**Kick-off: small stepper motor linear stage**

Builders of laboratory instruments, optical benches and small assembly machines keep asking us for a short push-pull axis that they can order from the catalogue and bolt straight in. We will offer a stepper motor linear stage with its own guided table. Plan for 1,500 a year.

What it must do:
- Stroke 30 mm, travel level, with a 1 kg tool on the table's front face.
- Thrust 30 N at up to 40 mm/s, and 100 N for slow pressing, both in line with the motor's pilot.
- Full steps of 0.003 mm or finer, returning to a point within 0.01 mm.
- Short moves all through an eight-hour shift, in clean, dry indoor air.
- After a control fault has run it into either end at full speed, it must drive away again under its own power, undamaged.

What it must fit:
- The usual 28 mm stepper face: a 22 mm pilot and four M2.5 screws on a 23 mm square. This face alone carries the stage. The panel is up to 8 mm thick and is cut away on one side, from 15 mm off the pilot's centre.
- The customer's tool plate: two M2.5 screws 16 mm apart, one on each side of the thrust line.
- Our five-phase driver: 24 V DC, 0.75 A a phase, with a lead that ends in a keyed five-way plug of 2 mm pitch. Homing sensors are the customer's.

Limits: 90 mm long drawn in and 120 mm run out, 38 mm wide, 48 mm high, 300 g.

This is a premium product. Customers pay for accuracy in a small space, so spend where it buys that and nowhere else.

We have milling, turning, grinding, coil winding and a clean assembly room. Our usual suppliers cover castings, pressings, mouldings, extrusions, sheet metal, springs, circuit boards, plating and heat treatment, besides catalogue bearings and screws.

---

**Getting 30 mm of stroke into 90 mm**

Length decides the layout. The ordinary arrangement is a motor, a coupling and a screw between two supports. With a 32 mm motor, 15 mm of coupling, two 8 mm supports, a 13 mm nut and the stroke, it takes 106 mm, and it never gets shorter. The limit drawn in is 90.

So I let the screw pass through the motor. A hollow rotor turns the ball nut, and the screw only slides. Drawn in, its tail lies inside the motor, 2.8 mm from the rear cap's floor. The motor is 58 mm long.

The screw needs something to stop it turning, and the tool needs a guide. A rail in front of the panel would have to hold a 22.5 mm block plus 31 mm of travel, so the stage would be over 110 mm long drawn in. I put the rail under the motor, on the side where the panel is cut away. An L-shaped table runs below it, and its upright takes the screw's tip. Tool, upright and screw share one line, so 100 N of pressing puts almost no tipping moment on the guide.

**Screw and motor**

With 500 full steps a turn, a 2 mm lead gives 0.004 mm a step, which is too coarse. A 1 mm lead gives 0.002 mm and asks 2,400 rpm for 40 mm/s.

At 100 N the screw needs 100 × 1 / 2π = 15.9 mN m before losses. A plain thread at about 35 % efficiency would ask 45 mN m. A ball screw at 90 % asks 17.7, and I allow 7 for drag, so 24.7 in all. I estimate a slow pull-out torque of 26 mN m for what fits in this frame. I buy a ground, preloaded 4 × 1 screw rated 560 N.

The stator has ten poles of four teeth, and the rotor has fifty teeth. The stator is 33 sheets of 0.5 mm electrical steel, and each of the two rotor cores is 15. That is nearly 50,000 stator sheets a year, enough for a progressive die, which also locks the sheets together by half-sheared studs. Bore and teeth are ground as whole stacks, because the air gap is only 0.07 mm. The ring magnet is fitted unmagnetised and magnetised in the closed motor, so the rotor can be ground and washed without collecting chips.

Four of the five phases conduct at a time: 4 × 1.1 Ω × 0.75² = 2.5 W in the copper.

**Thrust, and three nuts in 3 mm**

A single deep-groove bearing would add its play to every reversal. I use a matched pair of thin angular-contact bearings, 15 × 21 × 4, back to back and preloaded to 20 N. They sit round the ball nut and cost little length. Three threaded pieces do the clamping: one holds the ball nut in the rotor sleeve, one closes the inner rings, and one holds the outer rings in the housing. They lie inside each other in the same 3 mm. The rear bearing floats before a wave spring, so heat and stack tolerance change the load on the pair by only a few newtons.

Sleeve and clamping rings are 303 stainless, turned. The housings, flange, guide plate and table are 6061 aluminium, milled. Castings would still need every seat machined, and 1,500 a year hardly repays their tools. The cap has its bearing bore and the stator's register cut in one set-up. The bracket's register has to be set from the spigot's seat at its other end, and the bearing housing's rear spigot is set from its bearing seat.

Spigots and registers have 0.03 mm of play on diameter. Between the thrust bearings and the stator there are two such fits. If both shift the same way they take 0.03 of the 0.07 mm gap. I therefore assemble the stator over a 0.05 mm foil wrapped round the rotor and draw it out afterwards.

**Guide**

The rail is a size 7 miniature, 57 mm long, with one block. It sits in a groove of a 4 mm plate that bears on the motor bracket alone. If the plate lay across all the housings, any step between them would bend the rail. The price is 25 mm of plate standing free behind its bed.

The table's front face is 64.5 mm ahead of the block's centre, and I take the tool's own centre as 25 mm further out: 9.8 N × 0.0895 m = 0.88 N m, against a rating of 2.8. This lever stays the same through the stroke, because the block travels with the table.

**Ends of travel**

At full speed the rotor holds about 58 mJ (½ × 1.84 × 10⁻⁶ kg m² × 251²), far more than the table. A stop on the screw's tail would meet the turning nut and wind itself tight. Both my stops therefore meet parts that stand still.

Inward, a collar on the screw enters the pilot and meets a urethane washer. I estimate 0.4 mm of squash at 280 N, half the screw's rating. Outward, two horns at the table's tail meet urethane pads in the guide plate, as drawn at about 130 N over 0.9 mm. There are 31 mm between the stops.

The pads lie 16.5 mm below the screw, so the outward stop tips the block: 130 N × 0.0165 m = 2.15 N m. This sets the pads' hardness. They are drawn in urethane of 95 Shore A, and with the 1 kg tool the block would see 2.15 + 0.88 = 3.03 N m, over its 2.8. They must change to 90 Shore A, which I take to be 0.6 times as stiff; this isn't in the model yet. The force goes with the root of the stiffness: 130 × √0.6 is about 100 N, over 2 × 58 / 100 = 1.2 mm, and tips the block with 1.65 N m.

The outward stop also bends the upright. Where the root radius ends, that is 130 × 14.5 / 50 mm³ = 38 MPa as drawn, and the tool's weight adds 9.8 × 27.5 / 50 = 5. Both are low for 6061-T6, which yields at about 275.

**Wiring**

No wire moves with the stroke. A ring-shaped board on the rear coil former joins the ten coils into a pentagon and carries the five-pin header at the motor's left side. A moulded nylon cover protects it. Its lugs are trapped between stator and cap, so it needs no screws.

**Putting it together**

The rotor goes into the bearing housing from the front, followed by the bearing ring, the screw with its nut, the retainer and the flange. Bracket, stator and cap follow from behind on four long tie screws. Then come plate, rail, collar and table. The table goes on with its tail 3 degrees low, so that the horns pass under the pads. Its tip nut is tightened last, with the table run in, so that the ball nut centres the screw. For service the table comes off with four block screws and the tip nut. The motor itself stays closed, as its magnetised rotor would collect chips.

**Check against the brief**

- Stroke 30 mm: met, 31 between stops.
- 1 kg tool: the guide carries it, with 0.88 of 2.8 N m. The side load that any sag puts on the ball nut is to be tested.
- 30 N at 40 mm/s: needs 5.3 mN m plus drag. The torque left at 2,400 rpm is to be tested.
- 100 N slow: 24.7 of an estimated 26 mN m. The margin is thin; to be tested.
- Step 0.003 mm: met, 0.002.
- Return within 0.01 mm: to be tested.
- Eight-hour duty: heat and grease life to be tested.
- Running into the ends: inward, to be tested. Outward with the 1 kg tool: missed as drawn, 3.03 N m on a block rated 2.8. With the softer pads it should see 1.65 + 0.88 = 2.53. This is the weakest point of the design, as the margin is thin and hangs on the pads' estimated stiffness; to be tested.
- Panel and mounting face: met, with a 22 mm pilot and four M2.5 threads on a 23 mm square. The upright stays 14.7 mm ahead of the face, beyond the 8 mm panel, and the table's base passes 18.5 mm below the axis, where the cut-away starts at 15.
- Tool plate: met, two M2.5 threads 8 mm above and below the thrust line.
- Driver plug: the header is keyed, with five pins at 2 mm pitch. Whether it mates with our lead must be checked on the plug's drawing.
- Length: met, 77.7 mm in and 108.7 out, of 90 and 120. Width: met, 34.1 of 38. Height: met, 43 of 48.
- Mass: fixed parts 150 g, rotor 53 and table 61 make an estimated 264 g, under 300; to be weighed.
- Cost: not costed.

Two trade-offs remain. Screw and rail lie open, which suits clean, dry air only. There is no brake, so a customer who mounts the stage upright can't count on the load staying up when power goes. The catalogue must therefore say that the stage is for level travel only.

design.py (build123d, millimetres) builds the pieces and their assembly, and ends with product, the parts list, where each made piece names the folder of its shop programs. Part 1 of 2:

FILE: design.py
"""Guided linear stepper actuator: 28 mm frame, five phases, ball screw 4 x 1, 30 mm stroke, 30 N.

The hollow rotor turns the ball nut. The screw slides through the motor and pushes the table,
whose ball block runs on a rail under the motor. Names that end in _Y are stations along the
screw, measured back from the mounting face. Round pieces are built along z, which points back.
"""

import math

from build123d import *


# Threads and fits
PITCH = {2: 0.4, 2.5: 0.45, 3: 0.5}
CLEAR = {2: 2.2, 2.5: 2.7, 3: 3.4}
FINE = 0.5  # pitch of lock nut and retainer
RUN_OUT = 0.7  # core hole beyond a blind thread
PLAY = 0.03  # comes off spigots, bonded seats and the collar's land
LEAD_IN = 0.3
SEAM = 0.2  # edge break where two housings meet
GRIP = 0.005  # the rear journal is ground k5
SLIP = 0.004  # the thrust journal is ground h5, as a tight fit would add to the pair's preload
DOWEL_D, DOWEL_L, DOWEL_DEEP, DOWEL_SLIP = 2, 6, 3.5, 2.02  # m6, in H7 in the bracket and free in its neighbour

# Motor frame; its face is the 28 mm stepper standard: pilot 22, four M2.5 on a 23 square
FRAME, AXIS_H = 28, 29
MOUNT_PITCH, MOUNT_M = 23, 2.5
PILOT_D, PILOT_H, PILOT_BORE = 22, 1.5, 12
FLANGE_T, FLANGE_R = 1.5, 2
BUFFER_Y, BUFFER_D, BUFFER_SEAT_D, FLOOR_BORE = 1.5, 10, 10.4, 5.5  # the washer inside the pilot, where the collar stops
BUFFER_T, FLOOR_T = 2, 1.5  # the washer, and the flange's floor behind it
FLANGE_SPIGOT_D = 23
FLANGE_SCREWS, FLANGE_M = (24.4, 15.6), 2
FLANGE_SCREW_L, FLANGE_TAP = 5, 5.2
FLANGE_SLOT_W, FLANGE_SLOT_DEEP = 3.6, 0.7
HOUSING_L, HOUSING_CORNER = 13, 1.2
SHOULDER_D = 19  # behind and before the thrust bearings' outer rings
HOUSING_DOWEL, SPIGOT_D, SPIGOT_L = (8, -11.7), 24, 3.5
BRACKET_L, BODY_CORNER = 18.5, 0.3
BRACKET_BORE, END_GAP = 17, 0.2  # the gap lies behind each spigot's end
REGISTER_D, FINGER_L = 37, 2  # four fingers centre each end of the stator by its corners
COIL_ROOM_D, COIL_ROOM_L = 25.6, 4
CAP_L, NOTCH_DEEP, NOTCH_R = 8.5, 2.5, 2.7
CAP_ROOM_L, BOSS_D, BOSS_TOP = 5.2, 16.4, 1.3
TIE_L = 45

# Stator and rotor: ten poles, fifty teeth, 0.72 degrees a step
SHEET_T, STATOR_SHEETS = 0.5, 33
CORE_SHEETS = 15
POLES, POLE_TEETH, ROTOR_TEETH = 10, 4, 50
POLE_SHIFT = 0.6  # tooth pitches from one pole's teeth to the next's
ROTOR_D, AIR_GAP = 16, 0.07  # the stator's bore and the rotor's teeth are ground as whole stacks
STUD_D, STUD_H, STUD_GRIP = 1, 0.25, 0.01  # half-sheared studs, by which each die locks its sheets into a stack
STATOR_STUD_R, STATOR_STUD_POLES, ROTOR_STUD_R, ROTOR_STUDS = 14.2, (1, 4, 6, 9), 6.1, 4
STUD_ROOM_D, STUD_ROOM_DEEP = 1.6, 0.5  # in the bracket, for the first sheet's studs, which clock the stator
TOOTH_W, TOOTH_H = 0.5, 0.35
POLE_W, SHOE_R, YOKE_R = 1.8, 9, 12
CORE_BORE, CORE_FLAT = 9, 4.2
MAGNET_D = 14.5
FORMER_T, FORMER_PLAY, FORMER_D, FORMER_H = 0.6, 0.1, 25.2, 3
GATE_FLAT = 0.5  # on the former's rim, so that the gate's stub stays clear of the stator's seats
SKIRT_GAP = 0.5  # the two formers' slot linings meet in mid-stack, with this much for the stack's tolerance
GUARD_R, GUARD_W, GUARD_H = 8.9, 4.6, 2.2
PEG_D, PEG_R, PEG_ANGLES = 0.8, 12.15, (-36, 36)
COIL_T, WIRE_D = 1, 0.224  # four layers of seven turns

# Bearings: bore, outside, width, and the rings' facing diameters
# The thrust pair stands back to back. Its inner rings are ground short, and the lock nut closes that gap to 20 N of preload.
THRUST, THRUST_OPEN = (15, 21, 4, 16.8, 19.2), 19.8  # angular contact, and the lip of the outer ring's open side
REAR = (7, 13, 4, 8.6, 11.4)  # MR137ZZ, against a shoulder of the sleeve
THRUST_Y, REAR_Y = 8.5, 50.8
RING_M, RING_PITCH, RING_NOSE_D, RING_NOSE_L, RING_TAKE_UP = 22, 0.75, 20.8, 0.7, 0.5  # clamps the outer rings, also a pair that is narrower by the take-up
RING_SLOT_W, RING_SLOT_DEEP = 2, 0.8  # for a pin spanner
WAVE_OD, WAVE_ID, WAVE_T, WAVE_H, WAVE_TURNS = 12.6, 10.4, 0.12, 2, 3  # 3.7 free and 0.4 solid: 4 to 8 N with the stator 0.5 long or short

# Rotor sleeve and what it carries
SLEEVE_Y = 5.5
LOCK_M, LOCK_AF, LOCK_D, LOCK_NOSE = 14, 17, 18.4, 16.4
LOCK_THREAD_L, RELIEF_W, RELIEF_DEEP = 2.5, 1, 0.4
SLEEVE_COLLAR_L, SLEEVE_BODY_D, SLEEVE_BODY_Y, SLEEVE_NECK_D, SLEEVE_BORE = 1.5, 14, 24, 11, 5
RETAINER_M, RETAINER_BORE = 11, 5.5
PIN_HOLE_D, PIN_HOLE_R, PIN_HOLE_DEEP = 1.2, 4, 1.5  # for a pin spanner
NUT_D, NUT_L, NUT_BORE, NUT_FLAT = 10, 13, 4.1, 4.6
NUT_SET_M, NUT_SET_L, NUT_SET_Y = 2, 2.5, 19.8

# Ball screw, collar and travel
SCREW_D, LEAD = 4, 1
TRACK_R, TRACK_DEEP = 0.35, 0.3
TIP_M = 3
TIP_L = 4
LAND_D, SHOULDER_L, NECK_L, NECK_D, NECK_AF = 5, 6.5, 5.5, 4.5, 3.5
COLLAR_D, COLLAR_L, COLLAR_Y = 8.5, 4.5, -31.8
COLLAR_SET_M, COLLAR_SET_L = 3, 3
COLLAR_SET_ANGLES, DIMPLE_R, DIMPLE_D = (0, 90), 2, 2.3  # the set screws' seats: floor from the axis, and across
TRAVEL = 31  # from buffer to pads, for a stroke of 30
OVERRUN = 1.5  # the screw stays through its nut, and the block on its rail, this far into the pads
RATED_N, PEAK_N, SPEED = 30, 100, 40

# Outward stop: two horns of the table run in grooves of the guide plate and meet urethane pads there.
# Both stops stand still, so neither can screw itself tight. They take the rotor's 58 mJ at full speed:
# the pads in 0.9 mm at about 130 N, which tips the block with 2.1 of its 2.8 N m; the buffer in 0.4 mm at about 280 N.
HORN_L, HORN_H = 4, 3
WAY_X, WAY_W, WAY_DEEP = 10, 2.5, 3
PAD_W, PAD_T, PAD_L, PAD_HEAD_D, PAD_PLAY = 2, 2.5, 5.5, 3.5, 0.1  # its length runs from the head's centre

# Table
TABLE_L, TABLE_W, TABLE_H, TABLE_T, TABLE_EDGE = 77, 23, 43, 10.5, 0.4
TABLE_Y = -48.5
LONG_EDGE, LONG_EDGE_FROM, EDGE_TIP = 0.7, 11.5, 0.5  # the wider chamfer along the top, which runs out in a cone
UPRIGHT_W, UPRIGHT_T, UPRIGHT_CORNER, SIDE_ROOT_R, BACK_ROOT_R = 12, 5, 2, 3, 4
SINK_D, SINK_DEEP = 10, 3.8
FACE_M, FACE_PITCH = 2.5, 16
CHANNEL_W, CHANNEL_DEEP, CHANNEL_FROM, CHANNEL_R, CHANNEL_EDGE = 10, 4, 15, 2, 0.5
POCKET_W, POCKET_FROM, POCKET_R = 18.5, 46.5, 3.5
SEAT_DEEP, SEAT_FROM, SEAT_W = 1, 47.5, 17.4  # the block's seat in the pocket's floor
LOAD_M, LOAD_HOLES, LOAD_AT, LOAD_TAP = 3, (16, 20), 26, 5
BLOCK_SINK_D, BLOCK_SINK_DEEP, BLOCK_SCREW_L = 4.2, 2.1, 4

# Guide plate, and the miniature ball guide of size 7
PLATE_L, PLATE_W, PLATE_T, PLATE_R = 57.5, 24.5, 4, 0.5
GROOVE_W, GROOVE_DEEP = 7.7, 1
BED_L, CLEAR_DEEP = 18, 0.2  # the plate bears on the bracket alone, so that no step between the housings bends the rail
KEY_X, KEY_W, KEY_H, KEYWAY_W, KEYWAY_DEEP = -10, 2, 0.8, 2.5, 1  # its key lies against the keyway's left flank and the housing's back
PLATE_M, PLATE_SCREW_X, PLATE_SCREW_YS = 2.5, 5.5, (20.5, 27)
PLATE_SINK_D, PLATE_SINK_DEEP, PLATE_SCREW_L, PLATE_TAP = 5, 2.8, 5, 4.5
RAIL_W, RAIL_H, RAIL_WAIST, RAIL_Y = 7, 4.8, 5.8, 0.5
RAIL_L, RAIL_PITCH, RAIL_HOLES = 57, 15, 4
GUIDE_M, RAIL_HOLE, RAIL_SINK_D, RAIL_SINK_DEEP, RAIL_SCREW_L = 2, 2.4, 4.2, 2.3, 5
GUIDE_H, BLOCK_GAP, BLOCK_W, BLOCK_L, BLOCK_STEEL_L = 8, 1.5, 17, 22.5, 13.5
BLOCK_HOLES, BLOCK_TAP, BLOCK_Y = (12, 8), 2.5, 16

# Winding board, connector and its cover
BOARD_T, BOARD_OD, BOARD_ID, TAB_W = 0.8, 25, 17.2, 14.3
PAD_R, PAD_HOLE, PEG_NOTCH = 10.5, 0.5, 1.2
PINS, PIN_PITCH, PIN_X, PIN_W = 5, 2, -17.1, 0.5
PIN_HOLE, PIN_TAIL = 0.8, 1.7
PLUG_L, PLUG_W, PLUG_H, PLUG_X, PLUG_LIP = 14.2, 4.4, 5, -16.8, 1.2
PLUG_MOUTH, PLUG_WALL, PLUG_FLOOR, PLUG_RIB = 10.8, 0.6, 1.2, (1.2, 0.4)
COVER_X, COVER_W, COVER_T, COVER_Y, COVER_L, COVER_SIDE = -19.9, 16, 0.6, 47.5, 8.2, 4.9
COVER_PLAY, COVER_R, ROOT_R, DRAFT = 0.15, 0.6, 0.2, 0.5
BAND_L, BAND_STEP = 2, 0.15  # the seam round the cover's closed end
LUG_X, LUG_W, LUG_SPAN = -12.2, 1.2, 18.4
RIBS, RIB_X, RIB_PITCH, RIB_H = 3, -16.3, 1.6, 0.9

# Screw heads: across, high, key or recess
SOCKET_HEAD = {2: (3.8, 2, 1.5)}  # ISO 4762
BUTTON_HEAD = {2.5: (4.7, 1.4, 1.5)}  # ISO 7380
CROSS_HEAD = {2: (3, 0.6, 1.9), 2.5: (4.5, 1.7, 2.6)}  # JCIS 10-70 and JIS B 1111
SET_KEY = {2: 0.9, 3: 1.5}  # ISO 4026
TIP_NUT_AF, TIP_NUT_H = 5.5, 2.4  # ISO 4032 M3

# Stations and sizes that follow
HOUSING_Y = FLANGE_T
BRACKET_Y = HOUSING_Y + HOUSING_L
STATOR_Y = BRACKET_Y + BRACKET_L
STACK_L = STATOR_SHEETS * SHEET_T
CAP_Y = STATOR_Y + STACK_L
CORE_L = CORE_SHEETS * SHEET_T
MAGNET_T = STACK_L - 2 * CORE_L
TOOTH_ANGLE = 360 / ROTOR_TEETH
POLE_ANGLE = 360 / POLES
BORE_R = ROTOR_D / 2 + AIR_GAP
THRUST_END_Y = THRUST_Y + 2 * THRUST[2]
SLEEVE_END_Y = REAR_Y + REAR[2]
CAP_BORE_L = SLEEVE_END_Y + WAVE_H - CAP_Y
FLOOR_Y = BUFFER_Y + BUFFER_T
FLANGE_END_Y = FLOOR_Y + FLOOR_T
RING_THREAD_Y = THRUST_Y - RING_NOSE_L + RING_TAKE_UP  # full to here, so turned: a tap's lead would stop the ring short of the bearings
RING_CORE_Y = RING_THREAD_Y + 1.5 * RING_PITCH
RECESS_DEEP = SPIGOT_L + END_GAP
SKIRT_L = (STACK_L - SKIRT_GAP) / 2
DOWEL_OUT = DOWEL_L - DOWEL_DEEP
LOCK_L = THRUST_Y - SLEEVE_Y
NUT_END_Y = THRUST_Y + NUT_L
TRAVEL_IN = BUFFER_Y - COLLAR_Y - COLLAR_L
TRAVEL_OUT = TRAVEL - TRAVEL_IN
SCREW_Y = TABLE_Y + UPRIGHT_T
TAIL_Y = NUT_END_Y + TRAVEL_OUT + OVERRUN
SCREW_L = TAIL_Y - SCREW_Y
PLATE_Z = AXIS_H - FRAME / 2 - PLATE_T
RAIL_Z = PLATE_Z + GROOVE_DEEP
SEAT_Z = RAIL_Z - GUIDE_H
SEAT_X = (SEAT_W - BLOCK_W) / 2  # the block lies against the seat's left flank
BLOCK_AT = BLOCK_Y - TABLE_Y
HORN_AT = TABLE_L - HORN_L
PAD_Y = TABLE_Y + HORN_AT - TRAVEL_OUT - PAD_L
PAD_OFFSET = (PAD_HEAD_D - WAY_W) / 2  # the head stands inward of its groove
RAIL_SCREW_YS = [RAIL_Y + RAIL_L / 2 + (k - (RAIL_HOLES - 1) / 2) * RAIL_PITCH for k in range(RAIL_HOLES)]
BOARD_Y = CAP_Y + FORMER_H
TAB_X = PLUG_X - PLUG_W / 2
PIN_YS = [(k - (PINS - 1) / 2) * PIN_PITCH for k in range(PINS)]
LINING_W = POLE_W + 2 * (FORMER_PLAY + FORMER_T)
LINING_R = YOKE_R - FORMER_PLAY - FORMER_T
COIL_FROM, COIL_TO = GUARD_R + FORMER_T, LINING_R
WINDOW_W = COVER_W + 2 * COVER_PLAY

UP = (Align.CENTER, Align.CENTER, Align.MIN)
DOWN = (Align.CENTER, Align.CENTER, Align.MAX)


def grid(across, along, centre=0):
    """The four corners of a hole pattern."""
    return [(i * across / 2, centre + j * along / 2) for i, j in ((1, 1), (-1, 1), (-1, -1), (1, -1))]


def polar(radius, angle):
    return radius * math.cos(math.radians(angle)), radius * math.sin(math.radians(angle))


MOUNT_HOLES = grid(MOUNT_PITCH, MOUNT_PITCH)
FLANGE_HOLES = grid(*FLANGE_SCREWS)
PLATE_HOLES = [(side * PLATE_SCREW_X, y) for y in PLATE_SCREW_YS for side in (-1, 1)]
STATOR_STUDS = [polar(STATOR_STUD_R, k * POLE_ANGLE) for k in STATOR_STUD_POLES]
CORE_STUDS = [polar(ROTOR_STUD_R, (k + 0.5) * 360 / ROTOR_STUDS) for k in range(ROTOR_STUDS)]


def boss(d, z0, z1, mode=Mode.ADD):
    """A round step from z0 to z1 in the piece being built."""
    with Locations((0, 0, z0)):
        Cylinder(d / 2, z1 - z0, align=UP, mode=mode)


def bore(d, z0, z1):
    boss(d, z0, z1, Mode.SUBTRACT)


def tapped(m, depth):
    """A blind thread and its core hole, down from the current locations."""
    Cylinder(m / 2, depth, align=DOWN, mode=Mode.SUBTRACT)
    Cylinder((m - PITCH[m]) / 2, depth + RUN_OUT, align=DOWN, mode=Mode.SUBTRACT)


def dowel_hole(d=DOWEL_D, depth=DOWEL_DEEP):
    """Blind, so that the dowel is shut in between its two holes."""
    Cylinder(d / 2, depth + RUN_OUT, align=DOWN, mode=Mode.SUBTRACT)


def lead_in(d, z, size=LEAD_IN, way=1):
    """Chamfers the mouth of a bore that opens at z, upward or downward."""
    with Locations(Location((0, 0, z - way * size), (90 - 90 * way, 0, 0))):
        Cone(d / 2, d / 2 + size, size, align=UP, mode=Mode.SUBTRACT)


def studs(places):
    """Half shears in the sheet being built: a pit below, and above it a stud that is tight in the next sheet's pit."""
    with Locations(*places):
        Cylinder(STUD_D / 2, STUD_H, align=UP, mode=Mode.SUBTRACT)
        with Locations((0, 0, SHEET_T)):
            Cylinder((STUD_D + STUD_GRIP) / 2, STUD_H, align=UP)


def rims(piece, *places):
    """The circular edges of a piece that have the given (diameter, z)."""
    circles = piece.edges().filter_by(GeomType.CIRCLE)
    return [e for e in circles if any(abs(e.radius - d / 2) < 1e-4 and abs(e.arc_center.Z - z) < 1e-4 for d, z in places)]


def outer_edges(piece, z):
    """The outline of the widest face that lies at z."""
    level = [f for f in piece.faces().filter_by(Plane.XY) if abs(f.center().Z - z) < 1e-4]
    return max(level, key=lambda f: f.bounding_box().diagonal).outer_wire().edges()


def underside(x, z):
    """A place on the flat of the bracket that bears on the guide plate."""
    return Location((x, FRAME / 2, z), (-90, 0, 0))


def frame_outline(corner):
    """The motor's square with its corners cut."""
    a, b = FRAME / 2, FRAME / 2 - corner
    return [(a, -b), (a, b), (b, a), (-b, a), (-a, b), (-a, -b), (-b, -a), (b, -a)]


def table_outline():
    """The right half of the table's end, from the underside up."""
    w, u, e = TABLE_W / 2, UPRIGHT_W / 2, TABLE_EDGE
    return [(w - e, 0), (w, e), (w, TABLE_T - e), (w - e, TABLE_T), (u, TABLE_T), (u, TABLE_H - UPRIGHT_CORNER), (u - UPRIGHT_CORNER, TABLE_H)]


def make_table():
    half = table_outline()
    with BuildPart() as table:
        with BuildSketch(Plane.XZ) as end:
            Polygon(*half, *[(-x, z) for x, z in reversed(half)], align=None)
            fillet([v for v in end.vertices() if abs(abs(v.X) - UPRIGHT_W / 2) + abs(v.Y - TABLE_T) < 1e-4], SIDE_ROOT_R)
        extrude(amount=-TABLE_L)
        chamfer(table.faces().sort_by(Axis.Y)[0].edges(), TABLE_EDGE)
        with BuildSketch(Plane.YZ):  # the room for the motor, behind the upright
            with Locations((UPRIGHT_T, TABLE_T)):
                RectangleRounded(2 * TABLE_L, TABLE_H, BACK_ROOT_R, align=(Align.MIN, Align.MIN))
        extrude(amount=TABLE_W, both=True, mode=Mode.SUBTRACT)
        with BuildSketch(Plane.XY.offset(TABLE_T)):  # the channel that clears the rail
            with Locations((0, CHANNEL_FROM)):
                SlotOverall(POCKET_FROM + CHANNEL_W - CHANNEL_FROM, CHANNEL_W, align=(Align.MIN, Align.CENTER), rotation=90)
        extrude(amount=-CHANNEL_DEEP, mode=Mode.SUBTRACT)
        fillet(outer_edges(table, TABLE_T - CHANNEL_DEEP), CHANNEL_R)
        chamfer(table.faces().filter_by(Plane.XY).filter_by_position(Axis.Z, TABLE_T, TABLE_T + SEAM).sort_by(SortBy.AREA)[-1].inner_wires()[0].edges(), CHANNEL_EDGE)
        with Locations(*[(side * (TABLE_W / 2 + EDGE_TIP), LONG_EDGE_FROM, TABLE_T) for side in (-1, 1)]):
            Cone(0, LONG_EDGE + EDGE_TIP, LONG_EDGE + EDGE_TIP, align=DOWN, mode=Mode.SUBTRACT)
        with BuildSketch(Plane.XZ.offset(-LONG_EDGE_FROM)):
            with Locations(*[(side * TABLE_W / 2, TABLE_T) for side in (-1, 1)]):
                RegularPolygon(LONG_EDGE, 4)
        extrude(amount=-TABLE_L, mode=Mode.SUBTRACT)
        with Locations((0, HORN_AT, TABLE_T)):  # the pocket leaves a horn of this on each side
            Box(TABLE_W - 2 * LONG_EDGE, HORN_L, HORN_H, align=(Align.CENTER, Align.MIN, Align.MIN))
        for width, start, floor in ((POCKET_W, (0, POCKET_FROM), SEAT_Z + SEAT_DEEP), (SEAT_W, (SEAT_X, SEAT_FROM), SEAT_Z)):
            with BuildSketch(Plane.XY.offset(floor)):
                with Locations(start):
                    RectangleRounded(width, TABLE_L, POCKET_R, align=(Align.CENTER, Align.MIN))
            extrude(amount=TABLE_T + HORN_H, mode=Mode.SUBTRACT)
        with Locations(Location((0, 0, AXIS_H), (90, 0, 0))):
            CounterBoreHole(CLEAR[TIP_M] / 2, SINK_D / 2, SINK_DEEP, UPRIGHT_T)
            CounterSinkHole(SINK_D / 2, SINK_D / 2 + LEAD_IN, SINK_DEEP, 90)
            with GridLocations(0, FACE_PITCH, 1, 2):
                CounterSinkHole(FACE_M / 2, FACE_M / 2 + LEAD_IN, UPRIGHT_T, 90)
        with Locations(*[Location((x, y, 0), (180, 0, 0)) for x, y in grid(*BLOCK_HOLES, BLOCK_AT)]):
            CounterBoreHole(CLEAR[GUIDE_M] / 2, BLOCK_SINK_D / 2, BLOCK_SINK_DEEP, SEAT_Z)
        with Locations(*[Location((x, y, 0), (180, 0, 0)) for x, y in grid(*LOAD_HOLES, LOAD_AT)]):
            tapped(LOAD_M, LOAD_TAP)
    return table.part


def make_guide_plate():
    with BuildPart() as plate:
        with BuildSketch():
            RectangleRounded(PLATE_W, PLATE_L, PLATE_R, align=(Align.CENTER, Align.MIN))
        extrude(amount=PLATE_T)
        chamfer(plate.edges().group_by(Axis.Z)[0] + plate.edges().group_by(Axis.Z)[-1], SEAM)
        with BuildSketch(Plane.XY.offset(PLATE_T)):  # clear of flange, housing, stator and cap
            Rectangle(FRAME, PLATE_L, align=(Align.CENTER, Align.MIN))
            with Locations((0, BRACKET_Y)):
                Rectangle(FRAME, BED_L, align=(Align.CENTER, Align.MIN), mode=Mode.SUBTRACT)
        extrude(amount=-CLEAR_DEEP, mode=Mode.SUBTRACT)
        with Locations((KEY_X, BRACKET_Y, PLATE_T)):
            Box(KEY_W, BED_L, KEY_H, align=Align.MIN)
        with Locations((-RAIL_W / 2, 0, 0)):  # the rail lies against the groove's left flank
            Box(GROOVE_W, PLATE_L, GROOVE_DEEP, align=Align.MIN, mode=Mode.SUBTRACT)
        with BuildSketch():  # the horns' grooves, each ending in a seat for its pad's head
            with Locations(*[(side * WAY_X, PAD_Y) for side in (-1, 1)]):
                Rectangle(WAY_W, PLATE_L, align=(Align.CENTER, Align.MIN))
            with Locations(*[(side * (WAY_X - PAD_OFFSET), PAD_Y) for side in (-1, 1)]):
                Circle(PAD_HEAD_D / 2)
        extrude(amount=WAY_DEEP, mode=Mode.SUBTRACT)
        with Locations(*[Location((x, y, 0), (180, 0, 0)) for x, y in PLATE_HOLES]):
            CounterBoreHole(CLEAR[PLATE_M] / 2, PLATE_SINK_D / 2, PLATE_SINK_DEEP)
        with Locations(*[(0, y) for y in RAIL_SCREW_YS]):
            Hole(GUIDE_M / 2)
    return plate.part


def make_stop_pad():
    # Urethane of 95 Shore A; the tongue is narrower than its groove, so that it can bulge
    with BuildPart() as pad:
        with BuildSketch():
            Circle((PAD_HEAD_D - PAD_PLAY) / 2)
            with Locations((PAD_OFFSET, 0)):
                Rectangle(PAD_W, PAD_L, align=(Align.CENTER, Align.MIN))
        extrude(amount=PAD_T)
    return pad.part


def make_flange():
    spigot = FLANGE_SPIGOT_D - PLAY
    with BuildPart() as flange:
        with BuildSketch():
            RectangleRounded(FRAME, FRAME, FLANGE_R)
        extrude(amount=FLANGE_T)
        chamfer(outer_edges(flange, FLANGE_T), SEAM)
        boss(PILOT_D - PLAY, -PILOT_H, 0)
        boss(spigot, FLANGE_T, FLANGE_END_Y)
        bore(PILOT_BORE, -PILOT_H, BUFFER_Y)
        bore(BUFFER_SEAT_D, BUFFER_Y, FLOOR_Y)
        bore(FLOOR_BORE, FLOOR_Y, FLANGE_END_Y)
        chamfer(rims(flange, (PILOT_D - PLAY, -PILOT_H), (PILOT_BORE, -PILOT_H), (spigot, FLANGE_END_Y)), LEAD_IN)
        with BuildSketch():  # the screw heads' seats open to the sides
            with Locations(*[(math.copysign(FRAME / 2, x), y) for x, y in FLANGE_HOLES]):
                SlotCenterToCenter(FRAME - FLANGE_SCREWS[0], FLANGE_SLOT_W)
        extrude(amount=FLANGE_SLOT_DEEP, mode=Mode.SUBTRACT)
        with Locations(*MOUNT_HOLES):
            Hole(CLEAR[MOUNT_M] / 2)
        with Locations(*FLANGE_HOLES):
            Hole(CLEAR[FLANGE_M] / 2)
    return flange.part


def make_bearing_housing():
    spigot, end = SPIGOT_D - PLAY, HOUSING_L + SPIGOT_L
    with BuildPart() as housing:
        with BuildSketch():
            Polygon(*frame_outline(HOUSING_CORNER), align=None)
        extrude(amount=HOUSING_L)
        chamfer(outer_edges(housing, 0) + outer_edges(housing, HOUSING_L), SEAM)
        boss(spigot, HOUSING_L, end)
        bore(FLANGE_SPIGOT_D, 0, FLANGE_END_Y + END_GAP - HOUSING_Y)
        bore(RING_M, 0, RING_THREAD_Y - HOUSING_Y)
        bore(RING_M - RING_PITCH, 0, RING_CORE_Y - HOUSING_Y)
        bore(THRUST[1], 0, THRUST_END_Y - HOUSING_Y)
        bore(SHOULDER_D, 0, end)
        chamfer(rims(housing, (FLANGE_SPIGOT_D, 0), (spigot, end)), LEAD_IN)
        lead_in(THRUST[1], RING_CORE_Y - HOUSING_Y, (RING_M - RING_PITCH - THRUST[1]) / 2, -1)
        with Locations(*MOUNT_HOLES):  # the host's screws enter from the front, the tie screws from behind
            Hole(MOUNT_M / 2)
        with Locations(*[Location((x, y, 0), (180, 0, 0)) for x, y in FLANGE_HOLES]):
            tapped(FLANGE_M, FLANGE_TAP)
        with Locations((*HOUSING_DOWEL, HOUSING_L)):
            dowel_hole(DOWEL_SLIP, DOWEL_OUT)
    return housing.part


def make_motor_bracket():
    with BuildPart() as bracket:
        with BuildSketch():
            Polygon(*frame_outline(BODY_CORNER), align=None)
        extrude(amount=BRACKET_L + FINGER_L)
        chamfer(outer_edges(bracket, 0), SEAM)
        bore(SPIGOT_D, 0, RECESS_DEEP)
        chamfer(rims(bracket, (SPIGOT_D, 0)), LEAD_IN)
        bore(REGISTER_D, BRACKET_L, BRACKET_L + FINGER_L)
        lead_in(REGISTER_D, BRACKET_L + FINGER_L)
        with Locations(*[(x, y, BRACKET_L) for x, y in STATOR_STUDS]):
            Cylinder(STUD_ROOM_D / 2, STUD_ROOM_DEEP, align=DOWN, mode=Mode.SUBTRACT)
        bore(COIL_ROOM_D, BRACKET_L - COIL_ROOM_L, BRACKET_L)
        bore(BRACKET_BORE, 0, BRACKET_L)
        with Locations(*MOUNT_HOLES):
            Hole(CLEAR[MOUNT_M] / 2)
        with Locations(Location((*HOUSING_DOWEL, 0), (180, 0, 0))):
            dowel_hole()
        with Locations(*[underside(x, y - BRACKET_Y) for x, y in PLATE_HOLES]):
            tapped(PLATE_M, PLATE_TAP)
        with Locations((KEY_X, FRAME / 2 - KEYWAY_DEEP, 0)):
            Box(KEYWAY_W, KEYWAY_DEEP, BRACKET_L, align=Align.MIN, mode=Mode.SUBTRACT)
    return bracket.part


def make_rear_cap():
    with BuildPart() as cap:
        with BuildSketch(Plane.XY.offset(-FINGER_L)):
            Polygon(*frame_outline(BODY_CORNER), align=None)
        extrude(amount=FINGER_L + CAP_L)
        bore(REGISTER_D, -FINGER_L, 0)
        lead_in(REGISTER_D, -FINGER_L, way=-1)
        bore(COIL_ROOM_D, 0, CAP_ROOM_L)
        with BuildSketch():  # the window for the board's tab, with two grooves for the cover's lugs
            with Locations((-FRAME / 2, 0)):
                Rectangle(FRAME / 2, WINDOW_W, align=(Align.MIN, Align.CENTER))
            with Locations((LUG_X, 0)):
                SlotOverall(LUG_SPAN + 2 * COVER_PLAY, LUG_W + 2 * COVER_PLAY, rotation=90)
        extrude(amount=CAP_ROOM_L, mode=Mode.SUBTRACT)
        boss(BOSS_D, BOSS_TOP, CAP_ROOM_L)
        bore(REAR[1], 0, CAP_BORE_L)
        chamfer(rims(cap, (REAR[1], BOSS_TOP)), LEAD_IN)
        with BuildSketch(Plane.XY.offset(CAP_L)):  # corner notches for the tie screws' heads
            with GridLocations(FRAME, FRAME, 2, 2):
                RectangleRounded(FRAME - MOUNT_PITCH + 2 * NOTCH_R, FRAME - MOUNT_PITCH + 2 * NOTCH_R, NOTCH_R)
        extrude(amount=-NOTCH_DEEP, mode=Mode.SUBTRACT)
        with Locations(*MOUNT_HOLES):
            Hole(CLEAR[MOUNT_M] / 2)
    return cap.part


def pole_middle(k):
    """The angle of the middle of pole k's teeth."""
    return k * POLE_ANGLE + ((k * POLE_SHIFT + 0.5) % 1 - 0.5) * TOOTH_ANGLE


def tooth_half(radius):
    """Half the angle that a tooth takes at a radius."""
    return math.degrees(math.asin(TOOTH_W / 2 / radius))


def shoe_half(radius):
    return (POLE_TEETH - 1) / 2 * TOOTH_ANGLE + tooth_half(radius)


def tooth(angle, root, tip):
    return [polar(r, angle + side * tooth_half(r)) for r, side in ((root, -1), (tip, -1), (tip, 1), (root, 1))]


def pole_teeth(k, tip=BORE_R):
    """The toothed face of pole k, anticlockwise."""
    angles = [pole_middle(k) + (n - (POLE_TEETH - 1) / 2) * TOOTH_ANGLE for n in range(POLE_TEETH)]
    return [p for a in angles for p in tooth(a, BORE_R + TOOTH_H, tip)][1:-1]


def winding_slot(k):
    """The slot between pole k and the next, from shoe to shoe."""
    def flank(pole, side):
        neck = [polar(r, pole * POLE_ANGLE + side * math.degrees(math.asin(POLE_W / 2 / r))) for r in (SHOE_R, math.hypot(YOKE_R, POLE_W / 2))]
        return [polar(SHOE_R, pole_middle(pole) + side * shoe_half(SHOE_R)), *neck]
    corner = polar(YOKE_R / math.cos(math.pi / POLES), (k + 0.5) * POLE_ANGLE)
    return [*flank(k, 1), corner, *reversed(flank(k + 1, -1))]


def rotor_teeth(tip=ROTOR_D / 2):
    """The teeth stand a quarter pitch off the flat, so a sheet turned over is half a pitch on."""
    return [p for n in range(ROTOR_TEETH) for p in tooth((n + 0.25) * TOOTH_ANGLE, ROTOR_D / 2 - TOOTH_H, tip)]


def make_stator_lamination():
    with BuildPart() as sheet:
        with BuildSketch():
            Rectangle(FRAME, FRAME)
            Circle((REGISTER_D - PLAY) / 2, mode=Mode.INTERSECT)
            Polygon(*[p for k in range(POLES) for p in pole_teeth(k) + winding_slot(k)], align=None, mode=Mode.SUBTRACT)
            with Locations(*MOUNT_HOLES):
                Circle(CLEAR[MOUNT_M] / 2, mode=Mode.SUBTRACT)
        extrude(amount=SHEET_T)
        studs(STATOR_STUDS)
    return sheet.part


def make_rotor_lamination():
    with BuildPart() as sheet:
        with BuildSketch():
            Polygon(*rotor_teeth(), align=None)
        extrude(amount=SHEET_T)
        with BuildSketch():
            Circle(CORE_BORE / 2)
            split(bisect_by=Plane.YZ.offset(CORE_FLAT), keep=Keep.BOTTOM)
        extrude(amount=SHEET_T, mode=Mode.SUBTRACT)
        studs(CORE_STUDS)  # each core's studs point away from the magnet
    return sheet.part


def make_coil_former():
    with BuildPart() as former:
        with BuildSketch():  # the rim
            Circle(FORMER_D / 2)
            split(bisect_by=Plane.YZ.offset(FORMER_D / 2 - GATE_FLAT), keep=Keep.BOTTOM)
            RegularPolygon(LINING_R, POLES, major_radius=False, rotation=POLE_ANGLE / 2, mode=Mode.SUBTRACT)
        extrude(amount=FORMER_H)
        with BuildSketch():  # a saddle over the end of each pole
            with PolarLocations(GUARD_R, POLES):
                Rectangle(YOKE_R - GUARD_R, LINING_W, align=(Align.MIN, Align.CENTER))
        extrude(amount=FORMER_T)
        with BuildSketch():  # guards keep the wire from the rotor
            with PolarLocations(GUARD_R, POLES):
                Rectangle(FORMER_T, GUARD_W, align=(Align.MIN, Align.CENTER))
        extrude(amount=GUARD_H)
        with BuildSketch():  # skirts line the yoke, the poles' flanks and the backs of their shoes
            RegularPolygon(YOKE_R - FORMER_PLAY, POLES, major_radius=False, rotation=POLE_ANGLE / 2)
            RegularPolygon(LINING_R, POLES, major_radius=False, rotation=POLE_ANGLE / 2, mode=Mode.SUBTRACT)
            with PolarLocations(SHOE_R, POLES):
                Rectangle(LINING_R + FORMER_PLAY - SHOE_R, LINING_W, align=(Align.MIN, Align.CENTER))
                Rectangle(COIL_FROM - SHOE_R, GUARD_W, align=(Align.MIN, Align.CENTER))
                Rectangle(YOKE_R, POLE_W + 2 * FORMER_PLAY, align=(Align.MIN, Align.CENTER), mode=Mode.SUBTRACT)
        extrude(amount=SKIRT_L, dir=(0, 0, -1), taper=DRAFT)
        with Locations(*[(*polar(PEG_R, a), FORMER_H) for a in PEG_ANGLES]):
            Cylinder(PEG_D / 2, BOARD_T, align=UP)
    return former.part


def make_coil():
    with BuildPart() as coil:
        with BuildSketch(Plane.YZ):
            RectangleRounded(LINING_W + 2 * COIL_T, STACK_L + 2 * (FORMER_T + COIL_T), COIL_T)
            Rectangle(LINING_W, STACK_L + 2 * FORMER_T, mode=Mode.SUBTRACT)
        extrude(amount=COIL_TO - COIL_FROM)
    return coil.part


def make_winding_board():
    with BuildPart() as board:
        with BuildSketch():
            Circle(BOARD_OD / 2)
            Rectangle(-TAB_X, TAB_W, align=(Align.MAX, Align.CENTER))
            Circle(BOARD_ID / 2, mode=Mode.SUBTRACT)
            with Locations(*[Location(polar(BOARD_OD / 2, a), a) for a in PEG_ANGLES]):
                SlotCenterToCenter(BOARD_OD - 2 * PEG_R, PEG_NOTCH, mode=Mode.SUBTRACT)
            with PolarLocations(PAD_R, POLES):
                Circle(PAD_HOLE / 2, mode=Mode.SUBTRACT)
            with Locations(*[(PIN_X, y) for y in PIN_YS]):
                Circle(PIN_HOLE / 2, mode=Mode.SUBTRACT)
        extrude(amount=BOARD_T)
    return board.part


def make_connector_shell():
    with BuildPart() as shell:
        Box(PLUG_W, PLUG_L, PLUG_H, align=UP)
        with Locations((0, 0, PLUG_FLOOR)):
            Box(PLUG_W - 2 * PLUG_WALL, PLUG_MOUTH, PLUG_H, align=UP, mode=Mode.SUBTRACT)
        chamfer(shell.faces().sort_by(Axis.Z)[-1].inner_wires()[0].edges(), LEAD_IN)
        with Locations(*[(0, side * PLUG_MOUTH / 2, PLUG_FLOOR) for side in (-1, 1)]):  # a guide rib on each end wall
            Box(PLUG_RIB[0], 2 * PLUG_RIB[1], PLUG_H - PLUG_FLOOR, align=UP)
        with Locations(((PLUG_W - PLUG_WALL) / 2, 0, PLUG_H - LEAD_IN)):  # the tall wall keys the plug
            Box(PLUG_WALL, PLUG_L, PLUG_LIP + LEAD_IN, align=UP)
        with Locations(*[(PIN_X - PLUG_X, y) for y in PIN_YS]):
            Box(PIN_W - PLAY, PIN_W - PLAY, PLUG_FLOOR, align=UP, mode=Mode.SUBTRACT)
    return shell.part


def make_connector_pin():
    with BuildPart() as pin:
        with Locations((0, 0, -PIN_TAIL)):
            Box(PIN_W, PIN_W, PIN_TAIL + PLUG_H - PLUG_WALL, align=UP)
        chamfer(pin.edges().group_by(Axis.Z)[-1], PIN_W / 4)
    return pin.part


def cover_room():
    """The inside of the connector cover; its ribs back the board when the plug is pushed in."""
    width, depth = COVER_W - 2 * COVER_T, COVER_L - COVER_T
    with BuildPart() as room:
        with BuildSketch():
            with Locations((COVER_X + COVER_T, 0)):
                Rectangle(FRAME / 2, width, align=(Align.MIN, Align.CENTER))
        extrude(amount=depth, taper=DRAFT)
        fillet([e for e in room.edges() if e.center().Z > ROOT_R], ROOT_R)
        with BuildSketch(Plane.XY.offset(depth)):
            with Locations((RIB_X, 0)):
                with GridLocations(RIB_PITCH, width, RIBS, 2):
                    Rectangle(COVER_T, 2 * RIB_H)
        extrude(amount=COVER_Y + depth - BOARD_Y - BOARD_T - COVER_PLAY, dir=(0, 0, -1), taper=DRAFT, mode=Mode.SUBTRACT)
    return room.part


def make_connector_cover():
    front = CAP_Y + COVER_PLAY - COVER_Y
    with BuildPart() as cover:
        with BuildSketch():
            with Locations((COVER_X, 0)):
                Rectangle(LUG_X - COVER_X, COVER_W, align=(Align.MIN, Align.CENTER))
        extrude(amount=COVER_L, taper=DRAFT)
        fillet([e for e in cover.edges() if e.center().X < COVER_X + COVER_T and e.center().Z > COVER_T], COVER_R)
        with BuildSketch():  # the hood round the connector stands a step proud of the closed end
            with Locations((COVER_X - BAND_STEP, 0)):
                RectangleRounded(FRAME / 2, COVER_W + 2 * BAND_STEP, COVER_R, align=(Align.MIN, Align.CENTER))
            split(bisect_by=Plane.YZ.offset(-FRAME / 2 - COVER_PLAY), keep=Keep.BOTTOM)
        extrude(amount=COVER_L - BAND_L, taper=DRAFT)
        with BuildSketch(Plane.XY.offset(front)):  # lugs, trapped between the stator and the cap
            with Locations((LUG_X, 0)):
                SlotOverall(LUG_SPAN, LUG_W, rotation=90)
        extrude(amount=COVER_L - front, taper=DRAFT)
        with Locations((COVER_X + COVER_SIDE, 0, 0)):  # clears the stator
            Box(FRAME, FRAME, front, align=(Align.MIN, Align.CENTER, Align.MIN), mode=Mode.SUBTRACT)
        with Locations((-FRAME / 2 - COVER_PLAY, 0, CAP_Y + CAP_ROOM_L - COVER_Y)):  # clears the cap's floor
            Box(FRAME, FRAME, COVER_L, align=(Align.MIN, Align.CENTER, Align.MIN), mode=Mode.SUBTRACT)
        add(cover_room(), mode=Mode.SUBTRACT)
    return cover.part


def make_rotor_sleeve():
    def z(station):
        return station - SLEEVE_Y
    seat, journal = CORE_BORE - PLAY, LOCK_THREAD_L + RELIEF_W
    with BuildPart() as sleeve:
        boss(LOCK_M, 0, LOCK_THREAD_L)
        boss(LOCK_M - 2 * RELIEF_DEEP, LOCK_THREAD_L, journal)
        boss(THRUST[0] - SLIP, journal, z(THRUST_END_Y))
        boss(LOCK_NOSE, z(THRUST_END_Y), z(THRUST_END_Y) + SLEEVE_COLLAR_L)
        boss(SLEEVE_BODY_D, z(THRUST_END_Y), z(SLEEVE_BODY_Y))
        boss(SLEEVE_NECK_D, z(SLEEVE_BODY_Y), z(STATOR_Y))
        boss(seat, z(STATOR_Y), z(REAR_Y))
        boss(REAR[0] + GRIP, z(STATOR_Y), z(SLEEVE_END_Y))
        bore(RETAINER_M, 0, LOCK_L + RELIEF_W)
        bore(NUT_D, 0, z(NUT_END_Y))
        bore(SLEEVE_BORE, 0, z(SLEEVE_END_Y))
        chamfer(rims(sleeve, (LOCK_M, 0), (THRUST[0] - SLIP, journal), (NUT_D, LOCK_L + RELIEF_W), (seat, z(REAR_Y)), (REAR[0] + GRIP, z(SLEEVE_END_Y)), (SLEEVE_BORE, z(SLEEVE_END_Y))), LEAD_IN)
        with Locations((CORE_FLAT - PLAY, 0, z(STATOR_Y))):  # the flat that drives the cores
            Box(CORE_BORE, CORE_BORE, REAR_Y - STATOR_Y, align=(Align.MIN, Align.CENTER, Align.MIN), mode=Mode.SUBTRACT)
        with Locations(Location((0, 0, z(NUT_SET_Y)), (0, 90, 0))):
            Cylinder(NUT_SET_M / 2, SLEEVE_BODY_D, align=UP, mode=Mode.SUBTRACT)
    return sleeve.part


def make_lock_nut():
    with BuildPart() as nut:
        with BuildSketch(Plane.XZ):
            shoulder = LOCK_L - 2 * LEAD_IN
            Polygon((LOCK_M / 2, 0), (LOCK_D / 2 - LEAD_IN, 0), (LOCK_D / 2, LEAD_IN), (LOCK_D / 2, shoulder), (LOCK_NOSE / 2, shoulder), (LOCK_NOSE / 2, LOCK_L), (LOCK_M / 2, LOCK_L), align=None)
        revolve(axis=Axis.Z)
        with BuildSketch():
            RegularPolygon(LOCK_AF / 2, 6, major_radius=False)
        extrude(amount=LOCK_L, mode=Mode.INTERSECT)
    return nut.part


def make_nut_retainer():
    with BuildPart() as retainer:
        boss(RETAINER_M, 0, LOCK_L)
        bore(RETAINER_BORE, 0, LOCK_L)
        chamfer(rims(retainer, (RETAINER_M, 0), (RETAINER_M, LOCK_L)), LEAD_IN)
        with PolarLocations(PIN_HOLE_R, 2):
            Cylinder(PIN_HOLE_D / 2, PIN_HOLE_DEEP, align=UP, mode=Mode.SUBTRACT)
    return retainer.part


def make_bearing_ring():
    shoulder = LOCK_L - RING_NOSE_L
    with BuildPart() as ring:
        boss(RING_M, 0, shoulder)
        boss(RING_NOSE_D, shoulder, LOCK_L)
        bore(SHOULDER_D, 0, LOCK_L)
        chamfer(rims(ring, (RING_M, 0), (RING_M, shoulder)), LEAD_IN)
        Box(FRAME, RING_SLOT_W, RING_SLOT_DEEP, align=UP, mode=Mode.SUBTRACT)
    return ring.part


def make_stop_collar():
    with BuildPart() as collar:
        boss(COLLAR_D, 0, COLLAR_L)
        bore(LAND_D, 0, COLLAR_L)
        chamfer(rims(collar, (COLLAR_D, 0), (COLLAR_D, COLLAR_L), (LAND_D, COLLAR_L)), SEAM)
        with Locations(*[Rot(0, 0, a) * Location((0, 0, COLLAR_L / 2), (0, 90, 0)) for a in COLLAR_SET_ANGLES]):
            Cylinder(COLLAR_SET_M / 2, COLLAR_D, align=UP, mode=Mode.SUBTRACT)
    return collar.part


def make_ball_screw():
    land, track = SHOULDER_L + NECK_L, COLLAR_Y + COLLAR_L - SCREW_Y
    centre = SCREW_D / 2 - TRACK_DEEP + TRACK_R
    with BuildPart() as turn:  # one turn of the ball track
        with BuildLine():
            Helix(LEAD, LEAD, centre)
        with BuildSketch(Plane.XZ):
            with Locations((centre, 0)):
                Circle(TRACK_R)
        sweep(is_frenet=True)
    with BuildPart() as screw:
        boss(SCREW_D, 0, SCREW_L)
        for k in range(math.ceil((SCREW_L - track) / LEAD)):
            add(Pos(0, 0, track + (k + 0.45) * LEAD) * Rot(0, 0, 45) * turn.part, mode=Mode.SUBTRACT, clean=False)
        boss(TIP_M, -TIP_L, 0)
        boss(LAND_D - PLAY, 0, SHOULDER_L)
        boss(NECK_D, SHOULDER_L, land)
        boss(LAND_D - PLAY, land, track)
        chamfer(rims(screw, (TIP_M, -TIP_L), (LAND_D - PLAY, SHOULDER_L), (LAND_D - PLAY, land)), SEAM)
        with Locations((0, 0, SHOULDER_L)):  # a spanner holds these flats while the tip nut is tightened
            with PolarLocations(NECK_AF / 2, 2, start_angle=90):
                Box(LAND_D, LAND_D, NECK_L, align=(Align.MIN, Align.CENTER, Align.MIN), mode=Mode.SUBTRACT)
        with Locations(*[Rot(0, 0, a) * Location((DIMPLE_R, 0, track - COLLAR_L / 2), (0, 90, 0)) for a in COLLAR_SET_ANGLES]):
            Cone(DIMPLE_D / 2, DIMPLE_D / 2 + 1, 1, align=UP, mode=Mode.SUBTRACT)  # the collar's set screws sit in these and can't slide
    return screw.part


def make_ball_nut():
    with BuildPart() as nut:
        boss(NUT_D - PLAY / 2, 0, NUT_L)
        bore(NUT_BORE, 0, NUT_L)
        chamfer(rims(nut, (NUT_D - PLAY / 2, 0), (NUT_D - PLAY / 2, NUT_L)), LEAD_IN)
        with Locations((NUT_FLAT, 0, NUT_SET_Y - THRUST_Y)):
            Box(NUT_D, NUT_D, 2 * NUT_SET_M, align=(Align.MIN, Align.CENTER, Align.CENTER), mode=Mode.SUBTRACT)
    return nut.part


def make_ring(inside, outside, width):
    with BuildPart() as ring:
        boss(outside, 0, width)
        bore(inside, 0, width)
    return ring.part


def make_inner_ring(size):
    inside, _, width, lip, _ = size
    with BuildPart() as ring:
        boss(lip, 0, width)
        bore(inside, 0, width)
        chamfer(rims(ring, (inside, 0), (inside, width)), SEAM / 2)
    return ring.part


def make_outer_ring(size, open_lip=None):
    _, outside, width, inner_lip, lip = size
    with BuildPart() as ring:
        boss(outside, 0, width)
        bore(inner_lip + SEAM, 0, width)
        bore(open_lip or lip, 0, SEAM)
        bore(lip, width - SEAM, width)
        chamfer(rims(ring, (outside, 0), (outside, width)), SEAM / 2)
    return ring.part


def make_wave_washer():
    touch = WAVE_T / 4
    pitch = (WAVE_H - touch) / WAVE_TURNS
    wave = (pitch + touch - WAVE_T) / 2

    def rim(d, turn):
        return Edge.make_spline([(*polar(d / 2, a), turn * pitch + wave + wave * math.cos(math.radians(3 * a + 180 * turn))) for a in range(0, 360, 10)], periodic=True)
    with BuildPart() as washer:
        for turn in range(WAVE_TURNS):
            inset = touch * (turn % 2)
            extrude(Face.make_surface_from_curves(rim(WAVE_ID + inset, turn), rim(WAVE_OD - inset, turn)), amount=WAVE_T, dir=(0, 0, 1), clean=False)
    return washer.part


def rail_section(play):
    w, n, h = RAIL_W / 2 + play, RAIL_WAIST / 2 + play, RAIL_H
    half = [(w, -play), (w, h * 0.45), (n, h * 0.58), (n, h * 0.68), (w, h * 0.8), (w, h * 0.95 + play), (w - h * 0.05, h + play)]
    return [*half, *[(-x, z) for x, z in reversed(half)]]


def make_guide_rail():
    with BuildPart() as rail:
        with BuildSketch(Plane.XZ):
            Polygon(*rail_section(0), align=None)
        extrude(amount=RAIL_L / 2, both=True)
        with Locations((0, 0, RAIL_H)):
            with GridLocations(0, RAIL_PITCH, 1, RAIL_HOLES):
                CounterBoreHole(RAIL_HOLE / 2, RAIL_SINK_D / 2, RAIL_SINK_DEEP)
    return rail.part


def make_guide_block():
    with BuildPart() as block:
        with Locations((0, 0, BLOCK_GAP)):
            Box(BLOCK_W, BLOCK_STEEL_L, GUIDE_H - BLOCK_GAP, align=UP)
            chamfer(block.edges().filter_by(Axis.Y).group_by(Axis.Z)[-1], SEAM)
            Box(BLOCK_W - 2 * LEAD_IN, BLOCK_L, GUIDE_H - BLOCK_GAP - LEAD_IN, align=UP)  # end caps and seals
        with BuildSketch(Plane.XZ):
            Polygon(*rail_section(SEAM / 2), align=None)
        extrude(amount=BLOCK_L, both=True, mode=Mode.SUBTRACT)
        with Locations(*[(x, y, GUIDE_H) for x, y in grid(*BLOCK_HOLES)]):
            Hole(GUIDE_M / 2, BLOCK_TAP)
    return block.part


def make_socket_screw(m, length):
    across, high, key = SOCKET_HEAD[m]
    with BuildPart() as screw:
        boss(m, -length, 0)
        boss(across, 0, high)
        chamfer(rims(screw, (m, -length), (across, high)), m / 10)
        with BuildSketch(Plane.XY.offset(high)):
            RegularPolygon(key / 2, 6, major_radius=False)
        extrude(amount=-high * 0.55, mode=Mode.SUBTRACT)
    return screw.part


def make_button_screw(m, length):
    across, high, key = BUTTON_HEAD[m]
    with BuildPart() as screw:
        with BuildSketch(Plane.XZ):
            with BuildLine():
                Polyline((key * 0.65, high), (0, high), (0, -length), (m / 2, -length), (m / 2, 0), (across / 2, 0), (across / 2, high * 0.15))
                RadiusArc((across / 2, high * 0.15), (key * 0.65, high), -across / 2)
            make_face()
        revolve(axis=Axis.Z)
        chamfer(rims(screw, (m, -length)), m / 10)
        with BuildSketch(Plane.XY.offset(high)):
            RegularPolygon(key / 2, 6, major_radius=False)
        extrude(amount=-high * 0.65, mode=Mode.SUBTRACT)
    return screw.part


def make_cross_screw(m, length):
    across, high, recess = CROSS_HEAD[m]
    with BuildPart() as screw:
        boss(m, -length, 0)
        boss(across, 0, high)
        fillet(rims(screw, (across, high)), high * 0.6)
        chamfer(rims(screw, (m, -length)), m / 10)
        for plane in (Plane.XZ, Plane.YZ):
            with BuildSketch(plane):
                with Locations((0, high)):
                    Trapezoid(recess, recess / 2, 55, rotation=180, align=(Align.CENTER, Align.MIN))
            extrude(amount=m / 10, both=True, mode=Mode.SUBTRACT)
    return screw.part


def make_set_screw(m, length):
    with BuildPart() as screw:
        boss(m, -length, 0)
        chamfer(rims(screw, (m, -length), (m, 0)), m * 0.12)
        with BuildSketch():
            RegularPolygon(SET_KEY[m] / 2, 6, major_radius=False)
        extrude(amount=-length * 0.4, mode=Mode.SUBTRACT)
    return screw.part


def make_tip_nut():
    with BuildPart() as nut:
        boss(TIP_NUT_AF * 1.16, 0, TIP_NUT_H)
        chamfer(nut.edges().filter_by(GeomType.CIRCLE), TIP_NUT_AF * 0.075)
        with BuildSketch():
            RegularPolygon(TIP_NUT_AF / 2, 6, major_radius=False)
        extrude(amount=TIP_NUT_H, mode=Mode.INTERSECT)
        bore(TIP_M, 0, TIP_NUT_H)
    return nut.part


def make_dowel():
    with BuildPart() as dowel:
        boss(DOWEL_D, 0, DOWEL_L)
        chamfer(dowel.edges().filter_by(GeomType.CIRCLE), SEAM)
    return dowel.part


def on_axis(station, x=0, y=0):
    """A round piece's place in the motor; its own +y points down to the guide."""
    return Location((0, 0, AXIS_H), (-90, 0, 0)) * Pos(x, y, station)


def in_motor(radius, angle, station):
    x, y = polar(radius, angle)
    return [x, station, AXIS_H - y]


def copies(name, count):
    return [f"{name}-{k + 1}" for k in range(count)]


def thread(male, d, pitch, start, end):
    return {"male": male, "d": d, "pitch": pitch, "from": list(start), "to": list(end)}


def outward(angle):
    """The direction away from the motor's axis at an angle."""
    x, y = polar(1, angle)
    return [x, 0, -y]


def around(angle, way=1):
    """The direction round the axis at an angle, toward the next pole or the one before."""
    return outward(angle + 90 * way)

def crossover(phase):
    """A phase is one wire: from the finish of its even pole's coil, over the front ends, to the start of the opposite coil.

    It leaves the one and enters the other running the same way round, so both poles have the same polarity.
    """
    radius, start = COIL_FROM + (phase + 1) * 1.3 * WIRE_D, 2 * phase * POLE_ANGLE
    coil_end, lane = STATOR_Y - FORMER_T - COIL_T, STATOR_Y - FORMER_H + WIRE_D
    way = [(0, coil_end), *[(a, lane) for a in range(15, 180, 25)], (180, coil_end)]
    return [["motor", in_motor(radius, start + a, y), around(start + a)] for a, y in way]


def coil_lead(pole):
    """The wire between a coil's rear end and its pad: an even pole's start, or an odd pole's finish, which lies the other way."""
    side = 1 if pole % 2 else -1
    leaves = pole * POLE_ANGLE + side * math.degrees(LINING_W / 3 / PAD_R)
    return [["motor", in_motor(PAD_R, leaves, CAP_Y + FORMER_T + COIL_T), around(leaves, -side)],
            *[["motor", in_motor(PAD_R, pole * POLE_ANGLE, y), [0, 1, 0]] for y in (BOARD_Y, BOARD_Y + BOARD_T)]]


if __name__ == "__main__":
    OVER, ACROSS = Rot(180, 0, 0), Rot(0, 90, 0)
    HANGING = Rot(0, 180, 0)
    stator_sheet, rotor_sheet, former, coil = make_stator_lamination(), make_rotor_lamination(), make_coil_former(), make_coil()
    thrust_inner, thrust_outer, pin, pad = make_inner_ring(THRUST), make_outer_ring(THRUST, THRUST_OPEN), make_connector_pin(), make_stop_pad()
    flange_screw, tie_screw = make_cross_screw(FLANGE_M, FLANGE_SCREW_L), make_cross_screw(MOUNT_M, TIE_L)
    plate_screw, rail_screw = make_button_screw(PLATE_M, PLATE_SCREW_L), make_socket_screw(GUIDE_M, RAIL_SCREW_L)
    block_screw, collar_screw = make_socket_screw(GUIDE_M, BLOCK_SCREW_L), make_set_screw(COLLAR_SET_M, COLLAR_SET_L)

    assembly = Compound(children=[
        on_axis(HOUSING_Y) * make_bearing_housing(),  # Bearing housing-1
        on_axis(0) * make_flange(),  # Flange-1
        on_axis(BUFFER_Y) * make_ring(FLOOR_BORE, BUFFER_D, BUFFER_T),  # Buffer washer-1
        *[on_axis(FLANGE_SLOT_DEEP, x, y) * OVER * flange_screw for x, y in FLANGE_HOLES],  # Flange screw
        on_axis(BRACKET_Y) * make_motor_bracket(),  # Motor bracket-1
        on_axis(BRACKET_Y - DOWEL_OUT, *HOUSING_DOWEL) * make_dowel(),  # Dowel-1
        *[on_axis(STATOR_Y + (k + 1) * SHEET_T) * OVER * stator_sheet for k in range(STATOR_SHEETS)],  # Stator lamination
        on_axis(STATOR_Y) * OVER * former,  # Coil former-1
        on_axis(CAP_Y) * former,  # Coil former-2
        *[on_axis(STATOR_Y + STACK_L / 2) * Rot(0, 0, k * POLE_ANGLE) * Pos(COIL_FROM, 0, 0) * coil for k in range(POLES)],  # Coil
        on_axis(BOARD_Y + BOARD_T) * OVER * make_winding_board(),  # Winding board-1
        on_axis(BOARD_Y, PLUG_X) * OVER * make_connector_shell(),  # Connector shell-1
        *[on_axis(BOARD_Y, PIN_X, y) * OVER * pin for y in PIN_YS],  # Connector pin
        on_axis(COVER_Y) * make_connector_cover(),  # Connector cover-1
        on_axis(CAP_Y) * make_rear_cap(),  # Rear cap-1
        *[on_axis(CAP_Y + CAP_L - NOTCH_DEEP, x, y) * tie_screw for x, y in MOUNT_HOLES],  # Tie screw
        *[place * thrust_outer for place in (on_axis(THRUST_Y), on_axis(THRUST_END_Y) * OVER)],  # Thrust bearing outer ring
        *[place * thrust_inner for place in (on_axis(THRUST_Y), on_axis(THRUST_END_Y) * OVER)],  # Thrust bearing inner ring
        on_axis(SLEEVE_Y) * make_bearing_ring(),  # Bearing ring-1
        on_axis(REAR_Y) * make_outer_ring(REAR),  # Rear bearing outer ring-1
        on_axis(REAR_Y) * make_inner_ring(REAR),  # Rear bearing inner ring-1
        on_axis(SLEEVE_END_Y) * make_wave_washer(),  # Wave washer-1
        on_axis(SLEEVE_Y) * make_rotor_sleeve(),  # Rotor sleeve-1
        *[on_axis(STATOR_Y + (k + 1) * SHEET_T) * OVER * rotor_sheet for k in range(CORE_SHEETS)],  # Rotor lamination
        on_axis(STATOR_Y + CORE_L) * make_ring(CORE_BORE, MAGNET_D, MAGNET_T),  # Ring magnet-1
        *[on_axis(CAP_Y - CORE_L + k * SHEET_T) * rotor_sheet for k in range(CORE_SHEETS)],  # Rotor lamination
        on_axis(SLEEVE_Y) * make_lock_nut(),  # Lock nut-1
        on_axis(THRUST_Y) * make_ball_nut(),  # Ball nut-1
        on_axis(SLEEVE_Y) * make_nut_retainer(),  # Nut retainer-1
        on_axis(NUT_SET_Y, NUT_FLAT + NUT_SET_L) * ACROSS * make_set_screw(NUT_SET_M, NUT_SET_L),  # Nut set screw-1
        on_axis(SCREW_Y) * make_ball_screw(),  # Ball screw-1
        on_axis(COLLAR_Y) * make_stop_collar(),  # Stop collar-1
        *[on_axis(COLLAR_Y + COLLAR_L / 2) * Rot(0, 0, a) * Pos(DIMPLE_R + COLLAR_SET_L, 0, 0) * ACROSS * collar_screw for a in COLLAR_SET_ANGLES],  # Collar set screw
        Pos(0, 0, PLATE_Z) * make_guide_plate(),  # Guide plate-1
        Pos(WAY_X - PAD_OFFSET, PAD_Y, PLATE_Z + WAY_DEEP - PAD_T) * pad,  # Stop pad-1
        Pos(PAD_OFFSET - WAY_X, PAD_Y, PLATE_Z + WAY_DEEP) * HANGING * pad,  # Stop pad-2
        *[Pos(x, y, PLATE_Z + PLATE_SINK_DEEP) * OVER * plate_screw for x, y in PLATE_HOLES],  # Plate screw
        Pos(0, RAIL_Y + RAIL_L / 2, RAIL_Z) * HANGING * make_guide_rail(),  # Guide rail-1
        *[Pos(0, y, RAIL_Z - RAIL_H + RAIL_SINK_DEEP) * OVER * rail_screw for y in RAIL_SCREW_YS],  # Rail screw
        Pos(0, BLOCK_Y, RAIL_Z) * HANGING * make_guide_block(),  # Guide block-1
        Pos(0, TABLE_Y, 0) * make_table(),  # Table-1
        *[Pos(x, y, BLOCK_SINK_DEEP) * OVER * block_screw for x, y in grid(*BLOCK_HOLES, BLOCK_Y)],  # Block screw
        on_axis(TABLE_Y + SINK_DEEP) * OVER * Rot(0, 0, 15) * make_tip_nut(),  # Tip nut-1
    ])

    FRONT, BACK, BELOW, RIGHT = [0, -1, 0], [0, 1, 0], [0, 0, -1], [1, 0, 0]
    stator, cores, coils = copies("Stator lamination", STATOR_SHEETS), copies("Rotor lamination", 2 * CORE_SHEETS), copies("Coil", POLES)
    pins, rail_screws = copies("Connector pin", PINS), copies("Rail screw", RAIL_HOLES)
    stacks = {"stator core": stator, "front core": cores[:CORE_SHEETS], "rear core": cores[CORE_SHEETS:]}
    rotor_stack, pads, collar_screws = [*cores, "Ring magnet-1"], copies("Stop pad", 2), copies("Collar set screw", 2)
    ALUMINIUM, STAINLESS, SHEET, BLACK = "aluminium 6061-T6", "stainless steel 303", "electrical steel M400-50A", "#171c1f paint"
    BALL_SCREW = "ground ball screw and nut 4 x 1, C3, preloaded, ends finished to order, 0.56 kN"
    GUIDE = "profile rail and carriage miniature 7, standard, 57 long, 0.98 kN"
    THRUST_BEARING = "thin section ball bearing 15 x 21 x 4, angular contact 25 degrees, shielded, P5, one of a matched DB pair ground for 20 N of preload, 0.9 kN"
    REAR_BEARING = "ball bearing MR137ZZ 7 x 13 x 4, 0.54 kN"
    HEADER = "keyed connector header, 5 pins, 2 mm pitch, straight, 2 A"

    product = {
        "name": "Guided linear stepper actuator, 28 mm frame, 30 mm stroke",
        "yearly": 1500,
        "pieces": {
            "Table": {"folder": "table", "material": ALUMINIUM, "finish": "aluminium"},
            "Guide plate": {"folder": "guide_plate", "material": ALUMINIUM, "finish": "aluminium"},
            "Flange": {"folder": "flange", "material": ALUMINIUM, "finish": "aluminium"},
            "Bearing housing": {"folder": "bearing_housing", "material": ALUMINIUM, "finish": BLACK, "threads": [
                thread(False, RING_M, RING_PITCH, (0, 0, FLANGE_END_Y + END_GAP - HOUSING_Y), (0, 0, RING_THREAD_Y - HOUSING_Y))]},
